Subject: Powered arm for shoulder-level amputees

Hello,

Our clinic fits people who have lost a whole arm at the shoulder. We need a powered prosthetic arm, right side, for home trials: 12 a year, at no more than 12,000 dollars each to build.

It must match a median woman's arm: 275 mm from shoulder to elbow, 275 mm from elbow to wrist, and about 170 mm from there to the fingertips. The elbow may be at most 95 mm wide, to pass a jacket sleeve. The arm may weigh 3.8 kg, glove included, battery not.

We want ten powered movements, four of them in the hand. Wearers should lift 1 kg in the palm at full stretch, and pinch small things as well as grasp a bottle. The arm has to reach 130° forward, 25° back and 80° out to the side, and the elbow must bend 120°. No movement should take more than 4 s from end to end.

Safety matters most. If the supply fails, the arm must stay where it is, load and all. A helper must then be able to pull a closed finger open with 70 N at its tip. Knocks on door frames will happen. The hand must wipe clean; a cloth sleeve covers the rest.

The wearer's belt already carries a 14.8 V pack with a 6 A fuse and the master controller, which speaks CAN. One cable should join it to the arm. Our sockets have a flat seat 58 mm across, for M2.5 screws at 20° steps on a 42 mm circle.

Your neighbours at the small machine shop will build it. They can't grind threads, they hob only straight teeth, and one fitter does all the assembly.

Regards,
The prosthetics clinic

## Design

**What one kilogram does at full stretch**

I start with the shoulder. The palm is 615 mm from the flexion axis. I budget 0.5 kg for the upper-arm rotator, 0.55 for the elbow, 0.6 for the forearm, 0.2 for the wrist and 0.4 for the hand, which together make 0.84 kg m. With the payload, (0.615 + 0.84) x 9.81 gives 14.3 N m. The abduction axis lies 43 mm higher, so lifting sideways takes about 16 N m. I rate both shoulder axes at 20.

With the elbow bent square and the forearm level, elbow and upper-arm rotator each see about 6.1 N m. The wrist flexor sees about 1.

The supply is the other limit: 14.8 V x 6 A is 89 W for everything.

**Staying up when the supply fails**

A self-locking worm holds a joint for nothing, but it passes on only about a third of its power. For flexion I want 60°/s, or 21 W at 20 N m. Through a worm at 0.33 and a strain wave gear at 0.72 that draws 88 W, the whole supply. So among the large joints the worm goes only where slow is allowed, on abduction. There a 26 mm brushed motor drives a 20:16 belt, a 32:1 worm and an 80:1 strain wave gear. 14,400 rpm over 3200 gives 27°/s, and 90° takes 3.3 s.

Flexion gets a frameless 40 mm motor of 0.1 N m. Straight into a 100:1 gear it would give 7 N m, so a 3:1 belt comes first and makes it 21. The belt also puts the motor 62 mm down the arm, beside the gear. A spring-applied brake could hold this joint, but it draws 0.25 A while released. I estimate 5.9 A for lifting on all four large axes with two brakes open, and a third would pass the fuse. A roller clutch needs no current. Its six 3 mm rollers wedge at 5.9° between a hexagon and a fixed race, which needs a friction of only 0.052, and clutch grease gives about 0.1.

Upper-arm rotator and elbow do get brakes. At 0.07 N m, the rotator's holds 7 N m through its 100:1 gear, and the elbow's 0.07 x 4 x 80 = 22 against 6.1. The wrist rotator has none, as the payload puts only about 0.9 N m on it. Wrist flexor and hand need little power, so worms hold them too.

**Shoulder, rotators and elbow**

The abductor's barrel sits between the two cheeks of a yoke, with bearings 59.5 mm apart. The flexor's peak of 28 N m then loads each by 470 N, about half the static rating of the smaller one. Yoke, joint hubs and elbow plates are 7075, and most housings are 6061. All are milled or turned from stock, since 12 a year won't pay for casting patterns.

Both rotators are one layout: the motor turns the wave generator of a 100:1 gear directly, for 7 N m. They share motor housing, cap, shaft, hub and sensor tube, so the shop sets up once for 24 of each. The cost target decides that. It also decides for catalogue gear sets, although lighter specials would help the mass.

At the elbow, the same size of motor straight into an 80:1 gear gives 5.6 N m, which is too little. A sun of 20 teeth, four planets and a ring of 60 put another 4:1 inside the housing. The ring's inner teeth can't be hobbed, so before release the shop must say whether it can slot or wire-cut them, or they go to a gear cutter. I use the short-cup gear. The full cup is 15 mm longer and would make the elbow 99 mm wide instead of 84.

In shoulder flexor and elbow the gear's fixed ring isn't bolted to the housing. A four-armed spider holds it between urethane pads, which soften knocks, and a Hall probe reads the deflection as torque. At the shoulder's 20 N m each of the four loaded pads carries 192 N, or 5.6 MPa.

**Four motors for five digits**

Pinching needs the index alone and the thumb in two directions. That leaves one motor for the other three fingers. Fixed to one shaft, they would all stop when the first one touched. So a lever on the shaft drives each finger through a small spring, and lands solidly on it after 15°. Crossed links curl the outer joints.

Each 13 mm gear motor drives a 28:1 worm set of module 0.5, and here the teeth decide the material. At the rated 1.3 N m the wheel carries 186 N on a 7 mm radius. By Lewis that is 186 / (4 x 0.5 x 0.35) = 266 MPa at the root, and bronze stands about 150 in fatigue. I choose nitrided 31CrMoV9, at about 500. The motor's peak of 2.6 N m puts 531 on the root, so how many such grips the teeth last has to be worked out before release. The shop can't hob a throat, so the wheels are cut gap by gap on the dividing head and lapped in before nitriding. The worms are case-hardened and polished instead of ground.

Each wheel sits on its hub in a tolerance ring that slips at 3.2 N m, above the motor's peak of 2.6. A knock slips it, and so does a helper.

The outer covers, the outer finger bones and the thumb are printed in PA12, which needs no moulds. The glove is twelve silicone sections, pressed round mandrels and bonded into one skin.

**Wires, boards and the fitter's day**

One 7 mm four-core cable brings power and CAN to a clamp at the shoulder. From there four wires run from board to board, loop round the upper-arm rotator, pass under the elbow cover and go through the wrist rotator's tube. Two identical round boards drive the large joints, and a third drives wrist flexor and hand. Strain wave gears, motors, brakes, bearings, belts and sensors are bought.

The fitter builds the abductor, then the flexor, and joins them with two pivot caps. Rotator, elbow, forearm, wrist and hand follow, mostly as finished groups. The harnesses are plugged in along the way, and covers and glove come last. The forearm board is reached under a panel with six screws, and the glove comes off in one piece.

**Against the clinic's list**

- Lengths: met, at 275, 275 and 168 mm.
- Elbow width: met, at 84 mm.
- Mass: missed. I estimate 4.36 kg against 3.8, with most of the excess in the shoulder. The two gear sets there weigh only 0.3 kg, so its housings must be thinned. If that falls short, can the clinic accept the rest?
- Ten powered movements, pinch and grasp: met in layout. Grip is judged from motor current alone, so it is to be tested.
- 1 kg at full stretch: met by calculation. The upper-arm rotator is closest, at 6.1 of 7 N m.
- Reach: met, with 150° forward, 30° back, 90° out and 135° at the elbow.
- 4 s: met without load, at 3.3 s for the slowest. Under load it is to be tested.
- Holding without supply: missed on the two rotators, and met by calculation for the other eight axes, if the worms' friction stays above 0.07, which is to be tested. The wrist rotator relies on its gear's friction, to be tested. It must get the upper-arm rotator's brake as well, released only while it turns, through a second fused brake output on the forearm board. The brake's 7 N m is too close to the upper arm's load of 6.1, so with the usual reserve of half it must rise to 1.5 x 6.1 / 100 = 0.092 N m at the motor. It already fills its room between rotor and cap, so the shared motor housing must be lengthened for it; the extra current has to be worked out.
- Opening a finger: met by calculation. In a fist the index's tip is 54 mm from its knuckle. As one stiff lever it would need 3.2 / 0.054 = 59 N, and the links that uncurl it lower that. The limit is 70 x 0.054 = 3.8 N m, so the fitter must measure each ring's slip.
- Knocks: to be tested. From about 6 N m the wrist's thrust bearings may mark. That is 6 / 0.168 = 36 N at the fingertips, which a door frame will pass, so the wrist's wheel sits in a tolerance ring too. It slips at 4 N m, above the motor's peak of 2.4. Abduction has neither pads nor slip ring, so what sideways knock its gear and worm bear must still be calculated.
- Wiping clean: met. Only the nail screws pierce the skin, under the nails.
- Supply: 5.9 A of 6 leaves almost nothing, so the master controller must hold the sum.
- Socket: met. With its centre 62 mm from the abduction axis, the 58 mm seat would lose one edge and five of the circle's 18 places to the abductor's housing, and the socket would have to be cut back there. So the harness mount carries the seat out to 78 mm, 2 mm clear of the housing, and all 18 places are threaded. Five lie under the motor, with 17 mm for the socket's flange and a short key.
- Cable: met, with one lead.
- 12,000 dollars: not costed. Shared rotator parts, catalogue gears and printed covers serve it.

Two more things go on the bench first. The steel worm sets reach their rated torque only while friction stays under about 0.117, and they lock only above 0.07, so the grease matters. The peaks of flexor, rotators and elbow also pass their gears' ratings, at the flexor 28 against 24 N m, so they are for short efforts only.

The model below has neither the thinner shoulder housings nor the rotators' new brakes yet. No arm is released until it has them, and until mass and current are worked out anew and the cost for the first time.

design.py (build123d, millimetres) builds the pieces and their assembly, and ends with product, the parts list, where each made piece names the folder of its shop programs. Its other words: bodies: what moves as one, the first standing still; joins: how the copies of a body hold; joints: a tree, each at 0 in the pose drawn; loops: pins that close a linkage; couples: gears, screws, belts and cables; order: each copy with the way it comes from, and how far; show: about six seconds of the product at work; stands: false if it is held, hung or bolted down; mounted: what a wall, door or bench holds; slings: cloth or cord fast to two bodies; yearly: how many are made in a year; spec: the ratings, loads, sizes and flows of such a product; drives: what moves each axis; tools: tool points with their payload; harnesses: wires and cables with their ends, holds and runs, cut to length. Part 1 of 5:

FILE: design.py
"""Powered shoulder-level prosthetic arm, right side: ten driven axes and eight linked finger joints."""
import math
from functools import cache

from build123d import *


# Skeleton
UPPER_ARM, FOREARM = 275, 275  # shoulder to elbow, elbow to wrist
UPPER_OFFSET, FORE_OFFSET = 3, 13  # the two limbs' axes lie behind the elbow's
ABDUCTOR_UP, ABDUCTOR_IN = 43, 42  # abduction axis from the flexion axis
HUMERAL_AT, WRIST_ROTATOR_AT = 188, 171.5  # seats of the rotators' circular splines
ELBOW_HEIGHT = 41.5
POSE_ARM, POSE_ABDUCTION, POSE_FLEXION, POSE_HUMERAL, POSE_ELBOW = 220, 10, -15, 8, 63
ABDUCTION, FLEXION, HUMERAL_SWING, ELBOW_BEND, WRIST_SWING, OVERRUN = (0, 90), (-30, 150), 80, (0, 135), 90, 3  # ranges, and how far past them the hard stops lie

# Fits and screws
PRESS, SLIP, RUN, GLUE, EASY = 0.01, 0.02, 0.04, 0.05, 0.1  # on diameter
STRETCHED = 0.975  # a silicone sleeve's bore, of what it grips
LEAD = 0.3  # lead-in chamfer
NIP, WAVE_GAP = 0.15, 0.6  # a clamp bears on its bearing this far before the housing; room for a wave washer
DOWEL_D, BIG_DOWEL, DOWEL_L = 3, 4, 8
CLEAR = {2: 2.4, 2.5: 2.9, 3: 3.4, 4: 4.5}
PILOT = 1.7  # for a thread-forming screw of 2 in nylon
CAP_HEAD = {2: 3.8, 2.5: 4.5, 3: 5.5, 4: 7}  # ISO 4762
KEY = {2: 1.5, 2.5: 2, 3: 2.5, 4: 3}
SUNK_HEAD = 2.24  # ISO 10642, times the thread
FLAT = {3: 0.3, 4: 0.5, 5: 1, 7: 0.5, 8: 0.7, 10: 0.5, 12: 0.5}  # depth of a shaft's driving flat
JOURNAL = {4: 4.007, 5: 5.007, 6: 6.007, 8: 8.009}  # middle of m5, for miniature bearings
SEAT = {9: 8.993, 11: 10.99, 12: 11.99, 13: 12.99, 15: 14.99, 21: 20.99, 42: 41.99}  # M6, where the fit holds the outer ring; these bearings have clearance C3

# Bought units
SW17 = dict(od=60, w=6.5, pcd=54, n=12, pd=43.18, low=-21.4, boss=27.2, t=3, bore=11, bpcd=19, hub=18.8, top=11.1, screw=4, screws=(30, 150, 210, 330), dowel=BIG_DOWEL, dowels=(90, 270))
SW17_SHORT = dict(SW17, w=5, low=-7.5, t=2, screw=3, screws=range(30, 360, 60), dowel=DOWEL_D, dowels=(0, 180))
SW14 = dict(od=50, w=6, pcd=44, n=6, pd=35.56, low=-18.5, boss=23, t=3, bore=11, bpcd=17, hub=14.6, top=10, screw=3, screws=range(30, 360, 60), dowels=())
STATOR_D, STACK, WINDING, HALL_RING, STATOR_BORE, ROTOR_D, ROTOR_BORE, LEADS_R = 40, 8, 3.6, 1.9, 25.5, 24.7, 17, 15.5
POT_D, POT_NOSE, POT_NOSE_H, POT_H, TUBE_D = 16, 13, 1.5, 4, 6
POT_BORE = TUBE_D - 2 * PRESS
BRAKE_D, BRAKE_L, BRAKE_HUB, BRAKE_EAR = 24, 10, 5, 3
HUMERAL_BRAKE, ELBOW_BRAKE = dict(bore=12, pcd=2 * LEADS_R, start=60, thread=BRAKE_EAR), dict(bore=8, pcd=19, start=40, thread=5)
BEARINGS = {"684": (4, 9, 4), "685": (5, 11, 5), "686": (6, 13, 5), "MR128": (8, 12, 3.5), "6700": (10, 15, 4), "6801": (12, 21, 5), "6806": (30, 42, 7),
            "6708": (40, 50, 6), "6808": (40, 52, 7), "RA5008": (50, 66, 8), "RA6008": (60, 76, 8)}
BELT_PITCH, BELT_W, PULLEY_L, SMALL_PULLEY, WORM_PULLEY, BIG_PULLEY = 2, 6, 8.5, 16, 20, 48
DC_D, DC_L, DC_PCD = 26, 34, 17
FINGER_MOTOR = dict(d=13, l=34, nose=8, pitch=0.75, shaft=3, reach=22)
WRIST_MOTOR = dict(d=16, l=42, nose=10, pitch=1, shaft=4, reach=30)
MOTOR_WALL, SET_SCREW_L, GROMMET_D, GROMMET_WALL = 4, 3, 7, 2.1
BUSH_WALL, BUSH_PLAY, LEAD_HOLE, WRIST_HOLE, PORT_HOLE, WELL_HOLE, TAIL_HOLE = 0.8, 0.2, 7, 8, 13, 14, 17  # lined holes for the cables

# Worm sets: lengths along the worm from the point of mesh, the motor on the minus side
BIG_SET = dict(m=0.6, teeth=32, d=9.6, bore=4, hub=10, back=-13.3, neck=-9.3, start=-5.5, end=6.5, face=6, boss=9.8, long=8, shaft=8)
WRIST_SET = dict(BIG_SET, wall=-13.6, thrust=(9, 4), start=-4.5, end=4.1, nose=4.5, post=(8.6, 12.6), bush=5.5, long=10)
SMALL_SET = dict(m=0.5, teeth=28, d=7, bore=3, wall=-10.5, thrust=(8, 3.5), start=-3.8, end=3.7, nose=4.2, post=(5.05, 7.3), bush=4.5, face=4, boss=8, long=8.6, shaft=5)
HAND_SHAFT, BUSH_FLANGE = SMALL_SET["shaft"], (7.5, 0.75)
SET_SCREW_AT = (BIG_SET["back"] + BIG_SET["neck"]) / 2
WORM_BACKLASH, WHEEL_HORNS = 0.1, 0.5  # of the module; a wheel's tips rise by its horns from the throat to the faces
CROSS_PIN, CROSS_PIN_L, WHEEL_PIN = 1.5, 8, 2.85  # the hand's hubs are pinned to round shafts; a wheel's pin lies beside its teeth
SLIP_RING, SLIP_RING_AT, WHEEL_BOSS = (9, 10, 5), -3.65, 12  # the overload ring in each of the hand's wheels
WRIST_SLIP_RING, WRIST_SLIP_AT, WRIST_BOSS = (12, 13, 5), -2.5, 16  # and in the wrist's

# Abductor: x toward the body, y up, z forward
CHEEK_IN, CHEEK_OUT, EYE_D, CAP_D, CAP_T, CAP_PCD = 34, 41, 38, 36, 3, 22
PIVOT_D, PIVOT_SEAT, PIVOT_W = BEARINGS["6801"]
PIVOT_AT = CHEEK_IN - 0.5 - PIVOT_W
AB_SEAT, AB_FLANGE_D, AB_FLANGE_T, BARREL_D, AB_BEARING = -1.6, 63, 5, 48, -32
AB_BASE, AB_TOP, AB_WHEEL, AB_FACE, AB_UNDER, AB_OVER, AB_BACK = 3.4, 30, 19.5, 44, -25, 22, -16
AB_BELT, AB_PULLEY, WORM_BEARINGS, MOTOR_PLATE_T, WHEEL_ROOM, PULLEY_ROOM = 21.96, 33.5, (-15, 29.5), 3, 25, 8.4  # the belt of 40 teeth sets the distance
AB_TRACK, AB_TRACK_W, AB_WIPER, AB_TAIL, AB_LID = 21.8, 5, 190, 14, AB_TOP + 2  # the potentiometer on the worm's cover
MOUNT_D, MOUNT_AT, MOUNT_T, MOUNT_PCD, MOUNT_HOLES = 58, 78, 5, 42, 18
MOUNT_SCREWS, MOUNT_DOWELS = [(26, 7.5), (40, 7.5), (19, 26.3), (28.5, 26.3)], [(33, 7.5), (18.5, 17)]
GUARD_SCREWS = [(50, 28), (50, 2)]
WORM_COVER_SCREWS = [(-10, 13), (17, 17), (17.5, -5)]
MOTOR_PLATE_SCREWS = [(-11, 7.3), (19, 7.3), (-22, 27)]
LEAD_CLAMP_SCREWS = [(27.5, -3), (27.5, 9)]
LEAD_D, LEAD_AT, LEAD_GRIP, LEAD_PINCH, TRUNK_TIE = 7, (38, 39.5), (0, 12), (2.5, 46.5), (27, 18)
LEAD_JAWS = (LEAD_AT[0] - 6.5, LEAD_AT[0] + 5.5)

# Shoulder flexor: x down the arm, y back, z toward the body
FACE, BLADE_UNDER, FLANGE_UNDER, SHOULDER_D, GEAR_CASE_D, BLADE_W, TAIL_W, TAIL_END = 5, 2, -6.5, 92, 68, 70, 44, 108
BOSS_AT, BOSS_D, BOSS_TOP, BOSS_BLEND, FLEX_STACK = 62.16, 42, 14.5, 2, 4  # the belt of 95 teeth sets the distance
FLEX_BOSS, FLANGE_D, FLANGE_TOP, FLANGE_PCD, YOKE_PCD, YOKE_RIM, YOKE_UNDER, YOKE_END = 3, 43, 11, 28, 53, 19, 8, 33
YOKE_RING, CLAMP_BORE, FLEX_LUG, FLEX_LUG_HALF, RELIEF = 64.5, 71.5, 180 + sum(FLEXION) / 2, 5, 1.7  # the flexor's stop lies between ring and bore
FLEX_SEAT = FLEX_BOSS + SW17["low"]
CASE_UNDER = FLEX_SEAT - SW17["w"]
REACTOR_UNDER, FLEX_BEARING, RACE_TOP, RACE_D, RACE_BORE, RACE_W, HEXAGON, ROLLER_D = -31, -30, -34.2, 26, 22, 5, 15.9, 3
RACE_UNDER, CLUTCH_L = RACE_TOP - RACE_W, 5
CAGE_SEAT, CAGE_FLATS, POCKET_W, POCKET_FLOOR, ROLLER_L, HEXAGON_BORE, HEXAGON_DRIVE = 21, 16.8, 5.6, 0.3, 4.5, 8.03, 7
ROLLER_SPRING, SPRING_NOTCH = dict(wire=0.15, outer=1.8, active_coils=5, free_length=4, fitted_length=2.7), 2  # 0.3 N
FLEX_PULLEY, FLEX_COVER, CLAMP_T, CLAMP_PCD = RACE_UNDER - 0.3, -51, 2, 84
YOKE_ANGLES, YOKE_COVE = (40, 82, 126, -40, -82, -126), 2
SHOULDER_COVER_SCREWS = [(x, y) for x in (43, 101) for y in (-17.5, 17.5)]
TAIL_SCREWS = [(y, z) for y in (-17.5, 17.5) for z in (-2, -14)]
TAIL_VENT, COVER_SEAM, COVER_RING = (83, 95, -12, -5.5), 37, 26
WIRE_WELL, WIRE_WAY, STRIP_Y, STRIP_W, COVER_TIES = (92, 0), (0, -12), 23.2, 11, (8, 70)
COLLAR_D, COLLAR_TIP, COLLAR_TIP_D, COLLAR_END, COLLAR_PCD, COLLAR_FLOOR, COLLAR_PILOT = 73, 84, 37, 121, 64, 112, 70
SPIDER_T, SPIDER_R, SPIDER_ARM, SPIDER_D, SPIDER_BORE, PAD_L, PAD_W, PAD_AT = 4, 32, 10, 42, 37, 8.6, 5, 26
PROBE_R, PROBE_ANGLE, MAGNET_PITCH, TAB_END, TAB_W = 25.5, 45, 3, 28, 7
REACTOR_DOWELS = [(37.5, 0), (93.5, -18)]

# Rotators: z toward the motor, from the circular spline's seat
RING_D, CARRIER_END, OUT_FACE, OUT_PILOT, OUT_PCD, OUT_RIM, ROT_CLAMP_PCD, SPIGOT_D = 68, -20.5, -24.5, 38, 30, 43.5, 59, 64
ROT_BEARINGS, ROT_STACK, ROT_TOP, ROT_CAP_T, ROT_POT, ROT_PCD, ROT_FLANGE_D = (11, 38.4), 19.5, 38.7, 2, 44.8, 46.5, 52
ROT_CAP_UNDER, CAP_PILOT = ROT_TOP - 0.7, 3
LUG_R, LUG_W, LUG_H, LUG_AT, LUG_HALF = 27.5, 3, 2.7, 45, 5  # the stop lug on each clamp
STANDOFF, BOARD_D, BOARD_T, BOARD_WAY, TUBE_BORE, TUBE_TOP, TUBE_MOUTH = 12, 56, 1.6, 9, 4.5, 49.5, 0.5
CARRIER_WEB, HUMERAL_SEAM, HUMERAL_SCREWS, WRIST_SEAM, WRIST_SCREWS, SPLINE_PILOT, BUS_PORT = 2, 14, 18, -14.5, -10.5, 1.5, 29

# Elbow: x down the limb, y back, z toward the body
ELBOW_D, ELBOW_SPLIT, ELBOW_END, ELBOW_TOP, ELBOW_PCD, ELBOW_OUT_PCD = 78, -7.5, -26, 24, 72, 38
ELBOW_SEAT = ELBOW_SPLIT - SW17_SHORT["w"]
GEAR_M, SUN, PLANET, ANNULUS, PLANETS, ANNULUS_D, GEAR_TOP, GEAR_BACKLASH = 0.5, 20, 20, 60, 4, 36, 0.5, 0.05
ELBOW_STACK, ELBOW_BEARINGS, TRUNNION, ELBOW_LEADS, ELBOW_CAP_PCD = 7, (1.3, 26.5), 26.5, 200, 68
ELBOW_CAP_D, PLANET_CARRIER_D, ELBOW_PROBE = 76, 26, 225
RIB_R, RIB_W, FORE_LIP = 42.7, 7.4, 4  # the rib round the elbow's back, and the edge of the forearm that meets its end
PLATE_IN, PLATE_T, PLATE_END, PLATE_SCREWS, PLATE_DOWELS = 28.5, 4, 69, [(50.5, -0.3), (60.5, -0.3)], [(45.5, 4.8), (65.5, 4.8)]
PLATE_OUT, HUB_END = PLATE_IN + PLATE_T, -PLATE_IN - 2
COVER_D, COVER_TOP, COVER_TAIL, COVER_TAIL_W, COVER_WALL, RIM_SCREWS, RIM_SCREW_Z = 83, 42, 89, 21, 1.5, (65, 150), 30.8
TIE_HOLE, TIE_SPAN, TRUNNION_TIE, PLATE_TIE, WRIST_TIE = 3.2, 6.8, (14, 122), 33, 3
BRACKET_AT, BRACKET_TOP, BRACKET_T, BRACKET_SCREWS = 129, 40, 1.5, [(30.5, 0), (35.5, 0)]
TONGUE_T, TONGUE_TIP, TONGUE_SCREWS, MOUNT_FLOOR, MOUNT_HALF = 16, -54.5, [(-6.5, -39), (6.5, -39), (21, -42)], -29, 25

# Forearm: x along its axis, from the elbow
FORE_END = WRIST_ROTATOR_AT - WRIST_SEAM
FORE_THROAT, FORE_CONE = 56, (PLATE_END + 1, PLATE_END + 9.5)  # the bore closes in behind the relief for the upper arm
PANEL_FROM, PANEL_TO, PANEL_EDGE, PANEL_T = 44, 173, 11.5, 1.5
PANEL_SCREWS, PANEL_ANGLE = (49, 108, 168), 63
FORE_VENTS, VENT_D = [(135, 103), (143, 157), (157, 121)], 1.8  # along the tube and round it
WIRE_PORT, AERIAL_ANGLE, SERVICE_ANGLE = (78, 1 - FORE_OFFSET), 62, 100

# Wrist flexor and hand: x to the fingers, y to the little finger, z out of the palm, from the wrist's axis
WRIST_BASE, WRIST_BASE_T, WRIST_IN, WRIST_OUT, WRIST_TOP, WRIST_UNDER, EAR_IN = -77, 4.5, 20.3, 24.5, 15, -22, 14
HAND_BOARD, HAND_BOARD_L, HAND_BOARD_W, HAND_BOARD_HOLES = (-41, 0, -1), 42, 39, [(x, y) for x in (-6, 17.5) for y in (-16.5, 16.5)]
WRIST_GROMMET = polar(OUT_PCD / 2, 150)  # the key reaches a screw of the base through it
ARM_SCREWS = [(x, y) for x in (20.5, 27.5) for y in (-17, 17)]
WRIST_ROWS = [(-53, -33.5, 33.5, -33.5, 33.5, 33), (-34, -38, 36, -31, 30, 27), (-15, -40.5, 38, -28, 25, 19), (4, -38, 35, -26, 22, 15), (23, -33, 38, -19, 21.8, 6)]
PALM_ROWS = [(7, -35, 53.5, -20, 18, 7), (26, -35, 56, -20, 24, 7), (48, -35, 55.5, -20, 24, 7), (70, -31, 55.5, -20, 16, 7), (91.5, -24.5, 56.5, -20, 11.5, 7)]
THUMB_ROWS = [(-31, -26, -16, -5, 5), (-19, -26, 1, -11, 11), (0, -23.5, 15, -14, 14), (20, -22, 13, -12, 12), (40, -20.5, 6.5, -10, 10), (60, -19, 2.5, -9, 9),
              (78, -15.5, 2.5, -8.5, 8.5), (90, -13, 3.5, -7.5, 7.5), (98, -10.5, 3.5, -6, 6), (102, -7.5, 2, -4, 4), (103.5, -5, 0, -2, 2)]
WEB_ROWS = [(-6, 18, 38, 6, 21, 6), (6, 11, 44, -2, 27, 7), (19, 8, 50, -7, 29, 9), (33, 6, 58, -8, 29.5, 11), (46, 9, 49, -4, 28, 11), (60, 20, 42, 8, 22, 5)]  # the glove's web, outward from the palm
THUMB_FOLDS, PALM_FOLDS, WRIST_FOLDS, PALM_SEAM, CUFF_SEAM = (22, 27, 32), (72, 78, 84), (-2, 2.5, 7), 63, -6
FOLD_W, FOLD_H, FOLD_WALL, TIP_SEAM, THUMB_WAY = 3.2, 2, 0.9, -2.6, -6
SHELL, SKIN = 1.6, 1.2
PALM_FLOOR, PALM_BACK, PALM_FROM, KNUCKLE_Z, KNUCKLE_X, INDEX_X, INDEX_Y, FINGER_PITCH = -15.5, -18, 17, 2, 82, 74, -16, 21
BACK_SCREWS, PALM_SCREWS, TIE_POST = [(54, -20), (60, 31), (24, 31)], [(30, 38), (64, 42)], (26.5, 4.5)
THUMB_AT, THUMB_OUT, CARRIER_HALF, POST_T, THUMB_SCREWS = (27, -27, 15.5), 18, 9, 3.8, [(19, 0), (26, 0)]
POST_WEB, POST_COVE, WEB_CORNER = -1, 5.5, 8.2  # top of the web between the thumb's posts, and its blends into them and into the motor's wall
FIRST, SHORT_FIRST, MIDDLE, TIP, FINGER_D = 37, 22, 26, 22, 14.4
TONGUE_W, FORK_W, KNUCKLE_W, SLOT_W, LINK_T, PIN_D, NAIL_AT = 7, 7.4, 12, 2.7, 2, 2, 13
BUSH_D, CHEEK_T = 6, (KNUCKLE_W - FORK_W) / 2
HUB_PIN, HUB_PINS = 1.2, [side * (TONGUE_W + SLOT_W) / 4 for side in (-1, 1)]  # the index is pinned on both sides of its slot
PIN_OVER = 0.008  # ISO 8734, m6
NYLON_DRILL, SIZING = 2.1, 0.02  # for the pins' holes in printed pieces, and what it takes
# Pins from the starts of their phalanges: 90 degrees at the knuckle give 60 and 27 at the outer joints, and the finger lies flat on the palm
ANCHOR, MIDDLE_PIN, CRANK, LOBE, TIP_CRANK = (5.2, -1.7), (0, -3.5), (3.6, 3.5), (1.8, -0.7), (-0.8, -3.5)
# Three fingers turn freely on one shaft; a lever on it drives each through a spring in its tail, and lands on the tail after 15 degrees
LEVER_T, LEVER_HUB, LEVER_UNDER, LEVER_TOP, LEVER_PIN, LEVER_LANDING, FINGER_BEND = 2.5, 3.8, 3.6, 6.6, 30, 0.9, 90
TAIL_R, TAIL_FACE, TAIL_UNDER, TAIL_TOP, SLOT_FLOOR, LEVER_STOP = 12.25, -4.2, -5.8, 9.6, -4.9, (-3.4, LEVER_TOP + PIN_D / 2)
FINGER_SPRING, SPRING_AT, SPRING_BORE = dict(wire=0.7, outer=5, active_coils=5.5, free_length=10.3, fitted_length=LEVER_UNDER - SLOT_FLOOR), -7.6, 5.4
HOOD_R, HOOD_ROOM, HOOD_W, HOOD_SPAN, CHEEK_TOP = 9.3, 8.15, 8.4, 13.2, 4.6  # guards over the hand's wheels
KNUCKLE_SCREWS = [(-2.5, 0), (4.5, 0)]
KNUCKLE_DOWEL, KNUCKLE_DOWEL_L, KNUCKLE_DOWELS = 2.5, 6, [(1, -3.5), (1, 3.5)]
CARRIER_WEB_AT, THUMB_STOP, THUMB_OPEN = -8, (-5.25, -6.5), 20
POSE_THUMB = -3 * 360 / SMALL_SET["teeth"]  # whole teeth of the wheel

# Sockets of the boards: family and nets, pin by pin
BUS = ["VBAT", "GND", "CANH", "CANL"]
PHASES, HALLS, BRUSHED = "{0}_U {0}_V {0}_W", "+3V3 GND {0}_H1 {0}_H2 {0}_H3", "{0}_M1 {0}_M2 +3V3 GND {0}_A {0}_B"
JOINT_SOCKETS = {"J1": ("Nano-Fit", BUS), "J2": ("Nano-Fit", ["VFUSED", *BUS[1:]]), "J3": ("XH", PHASES.format("A").split()), "J4": ("SH", HALLS.format("A").split()),
                 "J5": ("SH", ["+3V3", "GND", "A_POT"]), "J6": ("XH", PHASES.format("B").split()), "J7": ("SH", HALLS.format("B").split()), "J8": ("SH", ["+3V3", "GND", "B_POT"]),
                 "J9": ("SH", ["+3V3", "GND", "TORQUE"]), "J10": ("XH", BRUSHED.format("DC").split()), "J11": ("SH", ["+3V3", "GND", "DC_POT"]), "J12": ("SH", ["VBRAKE", "BRAKE"])}
HAND_SOCKETS = {"J1": ("Nano-Fit", BUS), **{f"J{k + 1}": ("SH", BRUSHED.format(f"M{k}").split()) for k in range(1, 6)}, "J7": ("SH", ["+3V3", "GND", "M1_POT"])}

CUT, KEEP = Mode.SUBTRACT, Mode.INTERSECT


# ---------------------------------------------------------------- features

def across(along, at):
    """The sketch plane square to an axis: (x, y) along Z, (y, z) along X, (x, z) along Y."""
    return {"Z": Plane.XY.offset(at), "X": Plane.YZ.offset(at), "Y": Plane.XZ.offset(-at)}[along]


def push(sketch, start, end, along, mode):
    way = [math.copysign(along == k, end - start) for k in "XYZ"]
    extrude(sketch, abs(end - start), dir=way, mode=mode)


def polar(r, angle):
    return r * math.cos(math.radians(angle)), r * math.sin(math.radians(angle))


def swung(points, angle):
    """Corners turned about the origin."""
    return [(*tuple(Vector(*p[:2]).rotate(Axis.Z, angle))[:2], *p[2:]) for p in points]


def circle(pcd, count, start=0):
    return [polar(pcd / 2, start + k * 360 / count) for k in range(count)]


def rect(u0, u1, v0, v1, r=0):
    return [(u0, v0, r), (u1, v0, r), (u1, v1, r), (u0, v1, r)]


def both(half):
    """An outline from its half on one side of the first axis."""
    return [*half, *((p[0], -p[1], *p[2:]) for p in reversed(half))]


def rounded(outline):
    """A face through corners (u, v) or (u, v, radius)."""
    twice = sum(a[0] * b[1] - a[1] * b[0] for a, b in zip(outline, [*outline[1:], outline[0]]))
    outline = outline[::1 if twice > 0 else -1]
    corners, bends = [Vector(*p[:2]) for p in outline], []
    for k, (p, here) in enumerate(zip(outline, corners)):
        back, on = ((side - here).normalized() for side in (corners[k - 1], corners[(k + 1) % len(corners)]))
        r, half = p[2] if p[2:] else 0, math.radians(back.get_angle(on)) / 2
        bends.append([here + back * (r / math.tan(half)), here + (back + on).normalized() * (r / math.sin(half) - r), here + on * (r / math.tan(half))] if r else [here])
    edges = []
    for k, bend in enumerate(bends):
        assert (bend[0] - bends[k - 1][-1]).dot(corners[k] - corners[k - 1]) > 0, f"no room for the radius at {outline[k]}"
        edges += [Edge.make_line(bends[k - 1][-1], bend[0])] + ([Edge.make_three_point_arc(*bend)] if bend[1:] else [])
    return Face(Wire(edges))


def prisms(outlines, start, end, along="Z", mode=Mode.ADD):
    push(Sketch([across(along, start) * rounded(outline) for outline in outlines]), start, end, along, mode)


def prism(outline, start, end, along="Z", mode=Mode.ADD):
    prisms([outline], start, end, along, mode)


def disc(d, start, end, at=((0, 0),), along="Z", mode=Mode.ADD, bore=0):
    with BuildSketch(across(along, start)) as sketch:
        with Locations(*at):
            Circle(d / 2)
            if bore:
                Circle(bore / 2, mode=CUT)
    push(sketch.sketch, start, end, along, mode)


def holes(d, start, end, at=((0, 0),), along="Z"):
    disc(d, start, end, at, along, CUT)


def countersink(wide, narrow, face, end, at, along):
    way = [math.copysign(along == k, end - face) for k in "XYZ"]
    with Locations(*[Plane(across(along, face).from_local_coords(p), z_dir=way) for p in at]):
        Cone(wide / 2, narrow / 2, (wide - narrow) / 2, align=(Align.CENTER, Align.CENTER, Align.MIN), mode=CUT)


def sunk_holes(thread, face, end, at, along="Z"):
    """Clearance holes, countersunk at the face."""
    holes(CLEAR[thread], face, end, at, along)
    countersink(SUNK_HEAD * thread, thread, face, end, at, along)


def bores(d, mouth, end, at=((0, 0),), along="Z"):
    """Seats, with a lead-in at the mouth."""
    holes(d, mouth, end, at, along)
    countersink(d + 2 * LEAD, d - 2 * LEAD, mouth, end, at, along)


def arc_bar(r, width, first, last, start, end, mode=Mode.ADD):
    """A round-ended bar or slot about Z, between two angles."""
    with BuildSketch(across("Z", start)) as sketch:
        SlotArc(Edge.make_three_point_arc(*(polar(r, a) for a in (first, (first + last) / 2, last))), width)
    push(sketch.sketch, start, end, "Z", mode)


def flatted_hole(d, start, end, play=0, at=(0, 0), along="Z"):
    """The hole for a shaft with a driving flat, which faces the sketch's first axis."""
    with BuildSketch(across(along, start)) as sketch:
        with Locations(at):
            Circle((d + play) / 2)
            with Locations((d - FLAT[d] + play / 2, 0)):
                Rectangle(d, d, mode=CUT)
    push(sketch.sketch, start, end, along, CUT)


def flat(d, start, end):
    prism(rect(d / 2 - FLAT[d], d, -d, d), start, end, mode=CUT)


def turned(profile, along="Z", mode=Mode.ADD):
    """A body of revolution through corners (diameter, length) or (diameter, length, chamfer)."""
    corners, points = [Vector(p[0] / 2, p[1]) for p in profile], []
    for k, (p, here) in enumerate(zip(profile, corners)):
        sides = corners[k - 1], corners[(k + 1) % len(corners)]
        points += [here + (side - here).normalized() * p[2] for side in sides] if p[2:] else [here]
    face = rounded([(p.X, p.Y) if along == "Z" else (p.Y, p.X) for p in points])
    revolve(Plane.XZ * face, Axis.Z if along == "Z" else Axis.X, mode=mode)


def stepped(start, *steps, bore=0):
    """The profile of a shaft: each step is a diameter and where it ends."""
    out = []
    for d, end in steps:
        out += [(d, out[-1][1] if out else start), (d, end)]
    return [(bore, start), (*out[0], LEAD), *out[1:-1], (*out[-1], LEAD), (bore, out[-1][1])]


def lofted(rows, grow=0.0, past=(0, 0), mode=Mode.ADD):
    """A smooth body along X through rows (x, y0, y1, z0, z1, corner radius), grown all round and past its ends. A row without a radius is a full oval."""
    sections = []
    for k, (x, y0, y1, z0, z1, *corner) in enumerate(rows):
        wide, high = y1 - y0 + 2 * grow, z1 - z0 + 2 * grow
        plane = across("X", x - past[0] * (k == 0) + past[1] * (k == len(rows) - 1))
        with BuildSketch(plane.location * Pos((y0 + y1) / 2, (z0 + z1) / 2)) as sketch:
            if corner:
                RectangleRounded(wide, high, corner[0] + grow)
            else:
                with BuildLine():
                    Spline([(u * wide * (1 + 0.07 * (i % 2)), v * high * (1 + 0.07 * (i % 2))) for i, (u, v) in enumerate(circle(1, 8, 180))], periodic=True)
                make_face()
        sections.append(sketch.sketch.face())
    loft(sections, mode=mode)


def flank(m, teeth, backlash, tip=1.0, root=1.25, lift=0.0):
    """Radius and half angle along an involute tooth of 20 degrees, from root to tip; lift draws the cutter back from the axis."""
    pitch = m * teeth / 2
    base = pitch * math.cos(math.radians(20))
    involute = lambda r: math.sqrt(max(r / base, 1) ** 2 - 1) - math.acos(min(base / r, 1))
    low, high, thick = max(base, pitch - root * m) + lift, pitch + tip * m, math.pi * m / 2 - backlash + 2 * lift * math.tan(math.radians(20))
    radii = [pitch - root * m + lift] * (base > pitch - root * m) + [low, (low + high) / 2, high]
    return [(r, math.degrees(thick / 2 / pitch + involute(pitch) - involute(r))) for r in radii]


def toothed(m, teeth, backlash, **depths):
    side, edges = flank(m, teeth, backlash, **depths), []
    for k in range(teeth):
        up, down = ([polar(r, k * 360 / teeth + way * a) for r, a in side] for way in (-1, 1))
        for points in (up, down):
            edges += [Edge.make_three_point_arc(*points[-3:])] + [Edge.make_line(*points[:2])] * (len(points) - 3)
        edges += [Edge.make_line(up[-1], down[-1]), Edge.make_line(down[0], polar(side[0][0], (k + 1) * 360 / teeth - side[0][1]))]
    return Face(Wire(edges))


def centres(gears):
    return (gears["m"] * gears["teeth"] + gears["d"]) / 2


# ---------------------------------------------------------------- standard parts and bought units

def socket(size, top, depth):
    prism(circle(size / math.cos(math.pi / 6), 6), top, top - depth, mode=CUT)


@cache
def make_cap_screw(d, length):
    with BuildPart() as screw:
        turned([(0, -length), (d, -length, 0.12 * d), (d, 0), (CAP_HEAD[d], 0), (CAP_HEAD[d], d, 0.1 * d), (0, d)])
        socket(KEY[d], d, 0.55 * d)
    return screw.part


@cache
def make_sunk_screw(d, length):
    with BuildPart() as screw:
        turned([(0, -length), (d, -length, 0.1 * d), (d, -(SUNK_HEAD - 1) * d / 2), (SUNK_HEAD * d, 0), (0, 0)])
        socket(0.65 * d, 0, 0.44 * d)
    return screw.part


@cache
def make_set_screw(d=2, length=SET_SCREW_L):
    with BuildPart() as screw:
        turned([(0, -length), (d, -length, 0.12 * d), (d, 0), (0, 0)])
        socket(0.45 * d, 0, 0.58 * d)
    return screw.part


@cache
def make_pin(d, length):
    with BuildPart() as pin:
        turned([(0, 0), (d, 0, 0.1 * d), (d, length, 0.1 * d), (0, length)])
    return pin.part


@cache
def make_outer_ring(size):
    bore, outside, width = BEARINGS[size]
    with BuildPart() as ring:
        disc(outside, 0, width, bore=outside - 0.3 * (outside - bore))
        disc(outside - 0.2, 0.3, width - 0.3, bore=bore + 0.325 * (outside - bore) + 0.06)  # seals
        disc(outside - 0.2, width / 2 - 0.5, width / 2 + 0.5, bore=bore + 0.2 * (outside - bore) + 0.06)  # rolling elements
    return ring.part


@cache
def make_inner_ring(size):
    bore, outside, width = BEARINGS[size]
    with BuildPart() as ring:
        disc(bore + 0.325 * (outside - bore), 0, width, bore=bore)
        disc(outside, width / 2 - 0.53, width / 2 + 0.53, mode=CUT, bore=bore + 0.2 * (outside - bore))  # raceway
    return ring.part


@cache
def make_wave_washer(size):
    """Drawn flat and at its free height: its seat squeezes it by 0.2."""
    bore, outside, _ = BEARINGS[size]
    with BuildPart() as washer:
        disc(outside - 0.2, 0, WAVE_GAP + 0.2, bore=(outside + bore) / 2)
    return washer.part


def make_slip_ring(size=SLIP_RING, at=SLIP_RING_AT):
    """An open, waved band, drawn as the room that its waves fill; hub and wheel squeeze it."""
    bore, outside, width = size
    with BuildPart() as ring:
        disc(outside + SLIP, at, at + width, bore=bore - SLIP)
        prism(rect(0, outside, -0.4, 0.4), at, at + width, mode=CUT)
    return ring.part


def make_coil(spring):
    with BuildPart() as coil:
        disc(spring["outer"], 0, spring["fitted_length"], bore=spring["outer"] - 2 * spring["wire"])
    return coil.part


def make_nut():
    with BuildPart() as nut:
        prism(hexagon(5), 0, 2)
        holes(2.5, 0, 2)
    return nut.part


def brake_screws(brake):
    return circle(brake["pcd"], 3, brake["start"])


def make_brake(brake):
    with BuildPart() as case:
        turned([(brake["bore"] + 3 + RUN, -BRAKE_L, LEAD), (BRAKE_D, -BRAKE_L, LEAD), (BRAKE_D, 0, LEAD), (brake["bore"] + 1, 0), (brake["bore"] + 1, BRAKE_HUB - BRAKE_L),
                (brake["bore"] + 3 + RUN, BRAKE_HUB - BRAKE_L)])
        if brake["pcd"] > BRAKE_D:
            prisms([swung(rect(BRAKE_D / 2 - 4, brake["pcd"] / 2 + 2.5, -2.5, 2.5, 2), brake["start"] + 120 * k) for k in range(3)], -BRAKE_EAR, 0)
        holes(2, -brake["thread"], 0, brake_screws(brake))
    return case.part


def make_brake_hub(brake):
    with BuildPart() as hub:
        disc(brake["bore"] + 3, 0, BRAKE_HUB)
        flatted_hole(brake["bore"], 0, BRAKE_HUB, GLUE)
    return hub.part


def make_circlip():
    with BuildPart() as clip:
        disc(12.6, 0, 1, bore=9.6)
        prism(rect(0, 8, -1, 1), 0, 1, mode=CUT)
    return clip.part


def make_standoff():
    with BuildPart() as post:
        prism(circle(4.6, 6), 0, STANDOFF)
        disc(2.5, 0, -6)
        holes(2.5, STANDOFF, STANDOFF - 6)
    return post.part


def make_circular_spline(sw):
    with BuildPart() as ring:
        turned([(1.002 * sw["pd"], 0), (sw["od"], 0, LEAD), (sw["od"], sw["w"], LEAD), (1.002 * sw["pd"], sw["w"])])
        holes(3.5, 0, sw["w"], circle(sw["pcd"], sw["n"]))
    return ring.part


def cup_holes(sw, kind):
    return [polar(sw["bpcd"] / 2, a) for a in sw[kind]]


def cup_dowel_holes(sw, face, side):
    """In the hub under a flexspline: the dowels carry the joint's torque, and the screws hold the cup down."""
    holes(sw["dowel"] - PRESS, face, face + side * (DOWEL_L - sw["t"] + 1), cup_holes(sw, "dowels"))


def make_flexspline(sw):
    d, low = 0.993 * sw["pd"], sw["low"]
    with BuildPart() as cup:
        turned([(sw["bore"], low), (sw["boss"], low), (sw["boss"], low + 0.5), (d - 0.5, low + 0.5, 1.5), (d - 0.5, -0.5), (d, 0), (d, sw["w"]),
                (d - 1.4, sw["w"]), (d - 1.4, low + 1, 1.2), (sw["boss"], low + 1), (sw["boss"], low + sw["t"]), (sw["bore"], low + sw["t"])])
        holes(sw["screw"] + 0.5, low, 0, cup_holes(sw, "screws"))
        if sw["dowels"]:
            holes(sw["dowel"] + SLIP, low, 0, cup_holes(sw, "dowels"))
    return cup.part


def wave_plug(sw):
    d, top = 0.993 * sw["pd"] - 1.5, sw["w"] - 0.3
    disc(d, 0, top)
    disc(d - 3, top, top - 1, mode=CUT, bore=d - 8)  # between the races of the flexible bearing


def make_wave_generator(sw, bore, nose):
    """Its hub is bored to order, with a flat, and ends in a nose that bears on the next bearing's inner ring."""
    with BuildPart() as plug:
        wave_plug(sw)
        disc(sw["hub"], 0, sw["top"])
        disc(bore + 1.6, 0, sw["top"] + nose)
        flatted_hole(bore, 0, sw["top"] + nose, RUN)
    return plug.part


PLANET_PINS = circle(GEAR_M * (SUN + PLANET), PLANETS)


def make_bored_generator():
    with BuildPart() as plug:
        wave_plug(SW17_SHORT)
        holes(PLANET_CARRIER_D, 0, SW17_SHORT["w"])
    return plug.part


@cache
def make_stator():
    with BuildPart() as stator:
        disc(STATOR_D, 0, STACK, bore=STATOR_BORE)
        turned([(28, -WINDING, 1), (STATOR_D - 3.4, -WINDING, 1), (STATOR_D - 3.4, STACK + WINDING + HALL_RING), (26, STACK + WINDING + HALL_RING), (26, STACK), (28, 0)])
    return stator.part


@cache
def make_rotor():
    with BuildPart() as rotor:
        disc(ROTOR_D, 0, STACK, bore=ROTOR_BORE)
    return rotor.part


def make_pot_body():
    with BuildPart() as body:
        turned([(9, -POT_NOSE_H), (POT_NOSE, -POT_NOSE_H), (POT_NOSE, 0), (POT_D, 0), (POT_D, POT_H), (11, POT_H), (11, POT_H - LEAD), (9, POT_H - LEAD)])
    return body.part


def make_pot_rotor():
    with BuildPart() as rotor:
        disc(9 - RUN, -POT_NOSE_H, POT_H, bore=POT_BORE)
        holes(0.9, -POT_NOSE_H, 0, circle(7.5, 6))
    return rotor.part


def make_membrane_pot():
    top = FACE + CLAMP_T
    with BuildPart() as pot:
        disc(SHOULDER_D - 13, top, top + 0.5, bore=72)
        prism([(20, top), (42, top), (46, FACE), (100, FACE), (100, FACE + 0.5), (46.2, FACE + 0.5), (42.2, top + 0.5), (20, top + 0.5)], STRIP_Y, STRIP_Y + STRIP_W, "Y")
        prism(rect(99, COLLAR_FLOOR + 1, STRIP_Y, STRIP_Y + 4), FACE, FACE + 0.5)
        holes(72, top, top + 1)
    return pot.part


def make_arc_pot():
    with BuildPart() as pot:
        arc_bar(AB_TRACK, AB_TRACK_W, 90, AB_WIPER + OVERRUN, 0, 0.5)
        prism(rect(0, AB_TAIL, AB_TRACK - 2, AB_TRACK + 2), 0, 0.5)
    return pot.part


def make_wiper():
    with BuildPart() as wiper:
        turned([(0, 0), (2, 0, 0.4), (2, 0.8), (4, 0.8), (4, 9), (0, 9)])
    return wiper.part


def make_magnet():
    with BuildPart() as magnet:
        disc(2, 0, 2)
    return magnet.part


def make_hall_probe():
    with BuildPart() as probe:
        turned([(0, 1.7), (4, 1.7), (4, 0), (6, 0), (6, -4), (0, -4)])
    return probe.part


@cache
def make_pulley(teeth, bore, flanges=(0, PULLEY_L - 0.75)):
    d = teeth * BELT_PITCH / math.pi - 0.51
    with BuildPart() as pulley:
        disc(d, 0, PULLEY_L)
        holes(1.2, 0, PULLEY_L, circle(d - 0.3, teeth))
        for z in flanges:
            disc(d + 3.3, z, z + 0.75)
        if bore in FLAT:
            disc(bore + 1.5, 0, -0.5)
            flatted_hole(bore, -0.5, PULLEY_L, GLUE)
        else:
            holes(bore, 0, PULLEY_L)
    return pulley.part


def make_belt(first, second, apart):
    """Back and cords round two pulleys; the teeth are left off"""
    r1, r2 = (teeth * BELT_PITCH / 2 / math.pi for teeth in (first, second))
    leave = math.degrees(math.acos((r1 - r2) / apart))
    with BuildPart() as belt:
        with BuildSketch(Plane.XY.offset((PULLEY_L - BELT_W) / 2)):
            for out, mode in ((0.38, Mode.ADD), (-0.25, CUT)):
                (ax, ay), (bx, by) = polar(r1 + out, leave), polar(r2 + out, leave)
                with BuildLine():
                    Line((ax, ay), (apart + bx, by))
                    ThreePointArc((apart + bx, by), (apart + r2 + out, 0), (apart + bx, -by))
                    Line((apart + bx, -by), (ax, -ay))
                    ThreePointArc((ax, -ay), (-r1 - out, 0), (ax, ay))
                make_face(mode=mode)
        extrude(amount=BELT_W, dir=(0, 0, 1))
    return belt.part


def make_dc_motor():
    with BuildPart() as can:
        turned([(4 + RUN, -2), (10, -2), (10, 0), (DC_D, 0), (DC_D, DC_L, 2), (0, DC_L), (0, 10), (4 + RUN, 10)])
        holes(2.5, 0, 4.5, circle(DC_PCD, 2, 90))
    return can.part


def make_dc_shaft():
    with BuildPart() as shaft:
        disc(4 + PRESS, -13, 9.9)
        flat(4, -13, -2.5)
    return shaft.part


def make_dc_terminals():
    with BuildPart() as block:
        for u in (-3.6, 3.6):
            prism(rect(u - 3.4, u + 3.4, DC_D / 2 + 2.5, DC_D / 2 + 10, 1.5), 0.5, 14)
        prism(rect(-5, 5, DC_D / 2, DC_D / 2 + 6), 0.5, 4)
    return block.part


def make_gear_motor(motor):
    with BuildPart() as can:
        turned([(0, -motor["l"]), (motor["d"], -motor["l"], 0.5), (motor["d"], 0), (motor["nose"], 0), (motor["nose"], MOTOR_WALL, LEAD),
                (motor["shaft"] + RUN, MOTOR_WALL), (motor["shaft"] + RUN, 0), (motor["shaft"] + 1.5, 0), (motor["shaft"] + 1.5, -1), (0, -1)])
        prisms([rect(-9, 9, side * (motor["d"] - 1) / 2, side * 9) for side in (-1, 1)], -5, -1, mode=CUT)  # for a spanner
    return can.part


def make_gear_motor_shaft(motor):
    with BuildPart() as shaft:
        disc(motor["shaft"] - SLIP, -0.9, motor["reach"])
        disc(motor["shaft"] + 1, -0.9, -0.05)
        flat(motor["shaft"], MOTOR_WALL + 0.3, motor["reach"])
    return shaft.part


def tie_bridge(x, y, foot, side=1, along="X"):
    """A bridge for a cable tie, under a bundle that runs along an axis."""
    long, wide = (3.2, 1.5) if along == "X" else (1.5, 3.2)
    prism(rect(x - long, x + long, y - wide, y + wide), foot, foot + side * 2.4)
    prism(rect(x - 1.6, x + 1.6, y - 1.6, y + 1.6), foot, foot + side * 1.3, mode=CUT)


def make_grommet(slit=False):
    with BuildPart() as grommet:
        turned(stepped(-1, (GROMMET_D + 2.5, 0), (GROMMET_D, GROMMET_WALL), (GROMMET_D + 2.5, GROMMET_WALL + 1), bore=4))
        if slit:
            prism(rect(0, GROMMET_D, -0.1, 0.1), -1, GROMMET_WALL + 1, mode=CUT)
    return grommet.part


def make_cable_bush(hole, length):
    d = hole - BUSH_PLAY
    with BuildPart() as bush:
        turned([(d - 2 * BUSH_WALL, -length), (d, -length), (d, 0), (hole + 2 * BUSH_WALL, 0), (hole + 2 * BUSH_WALL, BUSH_WALL), (d - 2 * BUSH_WALL, BUSH_WALL, LEAD)])
    return bush.part


def make_lead_bush():
    return make_cable_bush(LEAD_HOLE, ROT_TOP + ROT_CAP_T - ROT_CAP_UNDER)


def make_elbow_bush():
    return make_cable_bush(LEAD_HOLE, PLATE_OUT - ELBOW_TOP)


def make_wrist_bush():
    """The trunk is tied to its tongue, and so twists only along the rotator's tube."""
    liner = make_cable_bush(WRIST_HOLE, WRIST_BASE_T + 1.8)
    with BuildPart() as bush:
        add(liner)
        prism([(-4.3, 0), (-3.2, 0), (-1.7, 1.5), (-1.7, WRIST_TIE + 2.4), (-4.3, WRIST_TIE + 2.4), (-4.3, WRIST_TIE + 1.4), (-3.5, WRIST_TIE + 1.4), (-3.5, WRIST_TIE - 1.4), (-4.3, BUSH_WALL)], -2, 2, "Y")
    return bush.part


def make_well_bush():
    return make_cable_bush(WELL_HOLE, 2.5)


def make_tail_bush():
    return make_cable_bush(TAIL_HOLE, 3.5)


# ---------------------------------------------------------------- worm sets

def worm_groove(gears):
    """Root radius, and the groove's width there."""
    m = gears["m"]
    return gears["d"] / 2 - 1.25 * m, math.pi * m / 2 - 2.5 * m * math.tan(math.radians(20))


def worm_thread(gears):
    lead, outside, (root, width) = math.pi * gears["m"], gears["d"] + 2 * gears["m"], worm_groove(gears)
    top = outside / 2 + 0.05
    mouth = width / 2 + (top - root) * math.tan(math.radians(20))
    with BuildPart() as groove:
        with BuildLine():
            Helix(lead, lead, root)
        with BuildSketch(Plane.XZ):
            Polygon((root, -width / 2), (top, -mouth), (top, mouth), (root, width / 2), align=None)
        sweep(is_frenet=True)
    with BuildPart() as worm:
        turned([(0, gears["start"]), *((outside, gears[end], (outside - worm_neck(gears)) / 2) for end in ("start", "end")), (0, gears["end"])])
        for k in range(math.floor(gears["start"] / lead - 0.5), math.ceil(gears["end"] / lead + 0.5)):
            add(Pos(0, 0, k * lead) * groove.part, mode=CUT)
    return worm.part


def worm_neck(gears):
    return 2 * worm_groove(gears)[0] - 0.2


def worm_back(gears):
    return gears["wall"] + gears["thrust"][1]


def make_floating_worm(gears):
    """It slides on the flat of its motor's shaft, so that its thrust goes into the frame and not into the gearhead."""
    teeth = worm_thread(gears)
    with BuildPart() as worm:
        add(teeth)
        disc(worm_neck(gears), worm_back(gears), gears["nose"])
        flatted_hole(gears["bore"], worm_back(gears), gears["nose"], SLIP)
    return worm.part


def make_thrust_seat(gears):
    d, width = gears["thrust"]
    with BuildPart() as ring:
        disc(d, 0, 1, bore=gears["bore"] + 0.2)
        disc(d - 0.4, 1, width - 1.02, bore=gears["bore"] + 0.2)  # balls and cage
    return ring.part


def make_thrust_washer(gears):
    d, width = gears["thrust"]
    with BuildPart() as ring:
        disc(d - 0.2, width - 1, width, bore=gears["bore"])
    return ring.part


def make_worm_bush(gears, flange=None):
    start, end = gears["post"]
    with BuildPart() as bush:
        disc(gears["bush"] + 4 * PRESS, start, end)
        if flange:
            disc(flange[0], start, start - flange[1])
        holes(gears["bore"] + RUN, 0, end)
    return bush.part


def throat(gears):
    """How far the worm's tips fall away from the middle of the wheel to its faces."""
    r = gears["d"] / 2 + gears["m"]
    return r - math.sqrt(r ** 2 - (gears["face"] / 2) ** 2)


def wheel_tooth(gears, out):
    """From the middle of the wheel (0) to its faces (1), where the tooth is eased to draw the grease in."""
    return dict(m=gears["m"], teeth=gears["teeth"], backlash=(1 + out / 2) * WORM_BACKLASH * gears["m"], tip=1 + out * WHEEL_HORNS, lift=out * throat(gears))

def throated_teeth(gears):
    """They lean by the worm's lead angle and wrap round it, so that the flanks touch along a line."""
    twist = math.degrees(gears["face"] / gears["d"] / gears["teeth"])
    loft([Pos(0, 0, side * gears["face"] / 2) * Rot(0, 0, side * twist) * toothed(**wheel_tooth(gears, abs(side))) for side in (-1, 0, 1)])


def make_wheel(gears):
    with BuildPart() as wheel:
        throated_teeth(gears)
        turned(stepped(-gears["long"] / 2, (gears["boss"], gears["long"] / 2)))
        flatted_hole(gears["shaft"], -gears["long"], gears["long"], EASY)
    return wheel.part


def make_abductor_worm():
    teeth, neck = worm_thread(BIG_SET), worm_neck(BIG_SET)
    hub, back, shoulder = BIG_SET["hub"], BIG_SET["back"], BIG_SET["neck"]
    with BuildPart() as worm:
        add(teeth)
        turned([(0, back), (hub, back, LEAD), (hub, shoulder), (neck, shoulder), (neck, 0), (0, 0)])
        holes(BIG_SET["bore"], back, BIG_SET["end"])
        holes(2, 0, hub, [(0, SET_SCREW_AT)], "X")
    return worm.part


def make_wrist_worm():
    return make_floating_worm(WRIST_SET)


def make_small_worm():
    return make_floating_worm(SMALL_SET)


def make_large_worm_wheel():
    return make_wheel(BIG_SET)


def make_wrist_worm_wheel():
    """It slips on its hub at 4 N m: over the motor's peak of 2.4, and under the 6 that may mark the thrust bearings. The worm in its throat keeps it in the middle."""
    half = WRIST_SET["long"] / 2
    with BuildPart() as wheel:
        throated_teeth(WRIST_SET)
        turned(stepped(-half, (WRIST_BOSS, half)))
        holes(WRIST_SLIP_RING[1], -half, half)
    return wheel.part


def make_wrist_wheel_hub():
    (groove, seat, width), half = WRIST_SLIP_RING, WRIST_SET["long"] / 2
    with BuildPart() as hub:
        turned(stepped(-half, (seat - RUN, WRIST_SLIP_AT - EASY), (groove, WRIST_SLIP_AT + width + EASY), (seat - RUN, half)))
        flatted_hole(WRIST_SET["shaft"], -half, half, EASY)
    return hub.part


def make_small_worm_wheel():
    """It slips on its hub at 3.2 N m: over the motor's peak of 2.6, and under the 4.5 that shears a pin. So a knock breaks nothing, and 35 N at the tip opens a digit without power."""
    with BuildPart() as wheel:
        throated_teeth(SMALL_SET)
        turned(stepped(-SMALL_SET["long"] / 2, (WHEEL_BOSS, 0)))
        holes(SLIP_RING[1], -SMALL_SET["long"] / 2, SMALL_SET["face"] / 2)
    return wheel.part


def make_wheel_hub():
    (groove, seat, width), half, face = SLIP_RING, SMALL_SET["long"] / 2, SMALL_SET["face"] / 2
    with BuildPart() as hub:
        turned(stepped(-half, (seat - RUN, SLIP_RING_AT - EASY), (groove, SLIP_RING_AT + width + EASY), (seat - RUN, face), (SMALL_SET["boss"], half), bore=HAND_SHAFT))
        holes(CROSS_PIN, -seat, seat, [(0, WHEEL_PIN)], "Y")
    return hub.part


def make_pinned_shaft(length, pins, hub_pins=()):
    """Round from end to end, for the hand's bushes."""
    with BuildPart() as shaft:
        turned(stepped(-1, (HAND_SHAFT + 1.5, 0), (HAND_SHAFT - RUN, length)))
        holes(CROSS_PIN, -HAND_SHAFT, HAND_SHAFT, [(0, z) for z in pins], "X")
        if hub_pins:
            holes(HUB_PIN, -HAND_SHAFT, HAND_SHAFT, [(0, z) for z in hub_pins], "X")
    return shaft.part


# ---------------------------------------------------------------- abductor

WORM_Y = -centres(BIG_SET)
DC_AT = (WORM_Y + AB_BELT, AB_WHEEL)
AB_SCREWS = circle(SW17["pcd"], 6, 30)
AB_GEAR_FLOOR = AB_WHEEL - BIG_SET["long"] / 2


def make_harness_mount():
    under = AB_UNDER - MOUNT_T
    with BuildPart() as mount:
        disc(MOUNT_D, under, AB_UNDER, [(MOUNT_AT, 0)], "Y")
        prism([(20, 2.5, 2), (31, 2.5, 3), (43, -20, 8), (MOUNT_AT - 16, -23), (MOUNT_AT, 0), (MOUNT_AT, AB_TOP + 2, 3), (14, AB_TOP + 2, 3), (14, 14, 3), (20, 11, 3)], under, AB_UNDER, "Y")
        sunk_holes(4, under, AB_UNDER, MOUNT_SCREWS, "Y")
        holes(BIG_DOWEL + SLIP, under, AB_UNDER, MOUNT_DOWELS, "Y")  # the dowels carry the moment in the joint's plane
        holes(2.5, under, AB_UNDER, [(MOUNT_AT + u, v) for u, v in circle(MOUNT_PCD, MOUNT_HOLES)], "Y")  # for the socket's screws
        holes(2, under, AB_UNDER, GUARD_SCREWS, "Y")
        holes(11, under, under + 1, [(MOUNT_AT - 5, -11)], "Y")
        with BuildSketch(across("Y", under)) as kidney:
            SlotArc(Edge.make_three_point_arc(*((MOUNT_AT + u, v) for u, v in (polar(8, a) for a in (-40, 15, 70)))), 5)
        push(kidney.sketch, under, under + 2, "Y", CUT)
    return mount.part


def make_mount_guard():
    under = AB_UNDER - MOUNT_T
    with BuildPart() as guard:
        prism(rect(12, MOUNT_AT + 1, -3, AB_TOP + 3.8, 3), under - 3, under, "Y")
        prism(rect(15, MOUNT_AT - 2, AB_TOP + 2.3, AB_TOP + 3.8), under, AB_UNDER, "Y")
        prism(rect(12, 13.7, 14, AB_TOP), under, AB_UNDER - 0.3, "Y")
        sunk_holes(2, under - 3, under, GUARD_SCREWS, "Y")
    return guard.part


def make_worm_housing():
    worm, floor, end = [(WORM_Y, AB_WHEEL)], FLANGE_TOP - ABDUCTOR_IN, YOKE_END - ABDUCTOR_UP
    with BuildPart() as housing:
        prism([(AB_BACK, AB_UNDER, 4), (AB_FACE, AB_UNDER), (AB_FACE, AB_OVER), (AB_BACK, AB_OVER, 12)], AB_BASE, AB_TOP)
        with BuildSketch(Plane.XY.offset(AB_BASE)) as flange:  # its two lugs meet the yoke's end and its floor
            add(rounded(swung([(-26, end), (floor - 1.7, end), (floor - 3, end + 5.5, 2), (-26, end + 14)], -ABDUCTION[1] - OVERRUN)))
            add(rounded(swung([(-25, end), (floor, end - 5), (floor, end - 11), (-18, end - 13)], OVERRUN - ABDUCTION[0])))
            Circle(AB_FLANGE_D / 2)
            fillet(flange.vertices().filter_by(lambda v: abs(math.hypot(v.X, v.Y) - AB_FLANGE_D / 2) < 0.01 and v.X < 10), 1.6)
        extrude(amount=10 - AB_BASE)
        turned([(0, AB_BASE), (SW17["od"] + SLIP, AB_BASE), (SW17["od"] + SLIP, AB_SEAT + SW17["w"]), (45, AB_SEAT + SW17["w"]), (45, 8), (24, 8), (24, 10), (10.8, 10),
                (10.8, AB_GEAR_FLOOR), (WHEEL_ROOM, AB_GEAR_FLOOR), (WHEEL_ROOM, AB_TOP), (0, AB_TOP)], mode=CUT)
        prism(rect(-8, 14.5, WORM_Y - 6.6, WORM_Y + 7.4, 3), AB_WHEEL - 6.4, AB_TOP, mode=CUT)  # the worm's room
        prism(rect(WORM_Y - PULLEY_ROOM, DC_AT[0] + 7.5, AB_WHEEL - PULLEY_ROOM, AB_WHEEL + PULLEY_ROOM, 8), AB_PULLEY, AB_FACE, "X", CUT)  # the belt's room
        prism(rect(-6, DC_AT[0] + 3, AB_WHEEL, AB_TOP), AB_PULLEY, AB_FACE, "X", CUT)  # a window to lead the belt on and try its tension; the lead's clamp covers it
        for z in (12, 21):  # ribbed top
            prism(rect(22, AB_FACE - 3, z, z + 7, 3.2), AB_OVER - 5, AB_OVER, "Y", CUT)
            prism(rect(-4, 13, z, z + 7, 3.2), AB_OVER - 8, AB_OVER, "Y", CUT)
        prism(rect(22, 31, 12, 19, 3.2), -3, AB_OVER, "Y", CUT)
        prism(rect(14, 20.5, -1, 13, 2.7), 11, AB_TOP, mode=CUT)
        holes(6.5, AB_BACK, AB_PULLEY, worm, "X")
        bores(SEAT[9], AB_BACK, WORM_BEARINGS[0] + 4, worm, "X")
        bores(SEAT[9], AB_PULLEY, WORM_BEARINGS[1], worm, "X")
        bores(SEAT[12], AB_GEAR_FLOOR, AB_GEAR_FLOOR - 3.5)
        holes(3, AB_BASE, 11.5, [p for p in AB_SCREWS if p[0] > 1])
        holes(3, AB_BASE, 10, [p for p in AB_SCREWS if p[0] < 1])
        holes(2.5, AB_TOP, AB_TOP - 7, WORM_COVER_SCREWS + LEAD_CLAMP_SCREWS)
        holes(2.5, AB_FACE, AB_FACE - 7, MOTOR_PLATE_SCREWS, "X")
        holes(4, AB_UNDER, AB_UNDER + 9.2, MOUNT_SCREWS, "Y")
        holes(BIG_DOWEL - PRESS, AB_UNDER, AB_UNDER + DOWEL_L / 2 + 1, MOUNT_DOWELS, "Y")
    return housing.part


def make_worm_cover():
    top, low, rim = PIVOT_AT + PIVOT_W, AB_WHEEL + BIG_SET["long"] / 2, AB_TRACK + AB_TRACK_W / 2 + 0.2
    with BuildPart() as cover:
        prism([(AB_BACK, AB_UNDER, 4), (22, AB_UNDER, 3), (22, rim, 3), (-rim, rim, rim), (-rim, -9, 3)], AB_TOP, AB_LID)
        turned([(0, low), (15, low), (15, low + 1), (WHEEL_ROOM - SLIP, low + 1, 1), (WHEEL_ROOM - SLIP, AB_TOP), (PIVOT_SEAT + 5, AB_TOP), (PIVOT_SEAT + 5, top), (0, top)])
        bores(SEAT[12], low, low + 3.5)
        bores(SEAT[PIVOT_SEAT], top, PIVOT_AT)
        holes(10.8, low, top)
        holes(PIVOT_SEAT - 1.6, PIVOT_AT - 0.5, top)
        sunk_holes(2.5, AB_LID, AB_TOP, WORM_COVER_SCREWS)
    return cover.part


DC_SCREWS = [(DC_AT[0] + u, DC_AT[1] + v) for u, v in circle(DC_PCD, 2, 90)]


def make_motor_plate():
    outside = AB_FACE + MOTOR_PLATE_T
    with BuildPart() as plate:
        prism(rect(AB_UNDER, AB_OVER + 1, AB_BASE, AB_TOP + 3, 2), AB_FACE, outside, "X")
        holes(10 + SLIP, AB_FACE, outside, [DC_AT], "X")
        sunk_holes(2.5, AB_FACE, outside, DC_SCREWS, "X")
        holes(CLEAR[2.5] + 0.3, outside, AB_FACE, MOTOR_PLATE_SCREWS, "X")  # wide, to set the belt's tension
    return plate.part


def make_motor_boot():
    with BuildPart() as boot:
        turned([(STRETCHED * DC_D, 4.5), (DC_D + 4, 4.5), (DC_D + 4, DC_L + 2), (0, DC_L + 2), (0, DC_L), (STRETCHED * DC_D, DC_L, 2)])
        fillet(boot.edges().filter_by(GeomType.CIRCLE).sort_by(Axis.Z)[-1], 5)
    return boot.part


def make_lead_clamp():
    (x, z), (start, end) = LEAD_AT, LEAD_GRIP
    with BuildPart() as clamp:
        prism(rect(23.5, AB_FACE - 0.5, -7, AB_OVER, 2), AB_TOP, AB_TOP + 3)
        prism([(start, AB_TOP), (end, AB_TOP), (end, z + 6.5, 3), (start + 1, z + 14, 2), (start - 6, z + 14, 2), (start, z + 5)], *LEAD_JAWS, "X")
        holes(LEAD_D, start - 6, end, [LEAD_AT], "Y")
        prism(rect(x - 0.5, x + 0.5, z, z + 15), start - 6, end, "Y", CUT)  # a screw draws this slit shut on the lead's jacket
        holes(CLEAR[2.5], *LEAD_JAWS, [LEAD_PINCH], "X")
        prism([(AB_OVER - 2, AB_TOP), (AB_OVER, AB_TOP), (AB_OVER, -5), (AB_OVER + 3, -5), (AB_OVER + 3, AB_TOP + 3, 2), (AB_OVER - 2, AB_TOP + 3)], x - 3, x + 3, "X")  # leads the trunk to the back
        tie_bridge(*TRUNK_TIE, AB_TOP + 3, along="Y")
        sunk_holes(2.5, AB_TOP + 3, AB_TOP, LEAD_CLAMP_SCREWS)
    return clamp.part


def make_abductor_barrel():
    end, flange = 0.5 - CHEEK_IN, AB_SEAT - AB_FLANGE_T
    with BuildPart() as barrel:
        turned([(39, end), (BARREL_D, end, 1), (BARREL_D, flange), (AB_FLANGE_D, flange, 0.5), (AB_FLANGE_D, AB_SEAT + 1.5), (SW17["od"] + SLIP, AB_SEAT + 1.5, LEAD),
                (SW17["od"] + SLIP, AB_SEAT), (45, AB_SEAT), (45, AB_BEARING + 7), (SEAT[42], AB_BEARING + 7, LEAD), (SEAT[42], AB_BEARING), (39, AB_BEARING)])
        holes(CLEAR[3], flange, AB_SEAT, AB_SCREWS)
    return barrel.part


def make_abductor_hub():
    boss = AB_SEAT + SW17["low"]
    with BuildPart() as hub:
        turned([(PIVOT_D + RUN, -CHEEK_IN, LEAD), (30 + PRESS, -CHEEK_IN, LEAD), (30 + PRESS, AB_BEARING + 7), (33, AB_BEARING + 7), (33, boss), (SW17["bore"] - SLIP, boss),
                (SW17["bore"] - SLIP, boss + 2.5, LEAD), (7, boss + 2.5), (7, 0.5 - PIVOT_AT), (PIVOT_D + RUN, 0.5 - PIVOT_AT)])
        holes(4, -CHEEK_IN, boss, cup_holes(SW17, "screws") + circle(CAP_PCD, 6))
        cup_dowel_holes(SW17, boss, -1)
    return hub.part
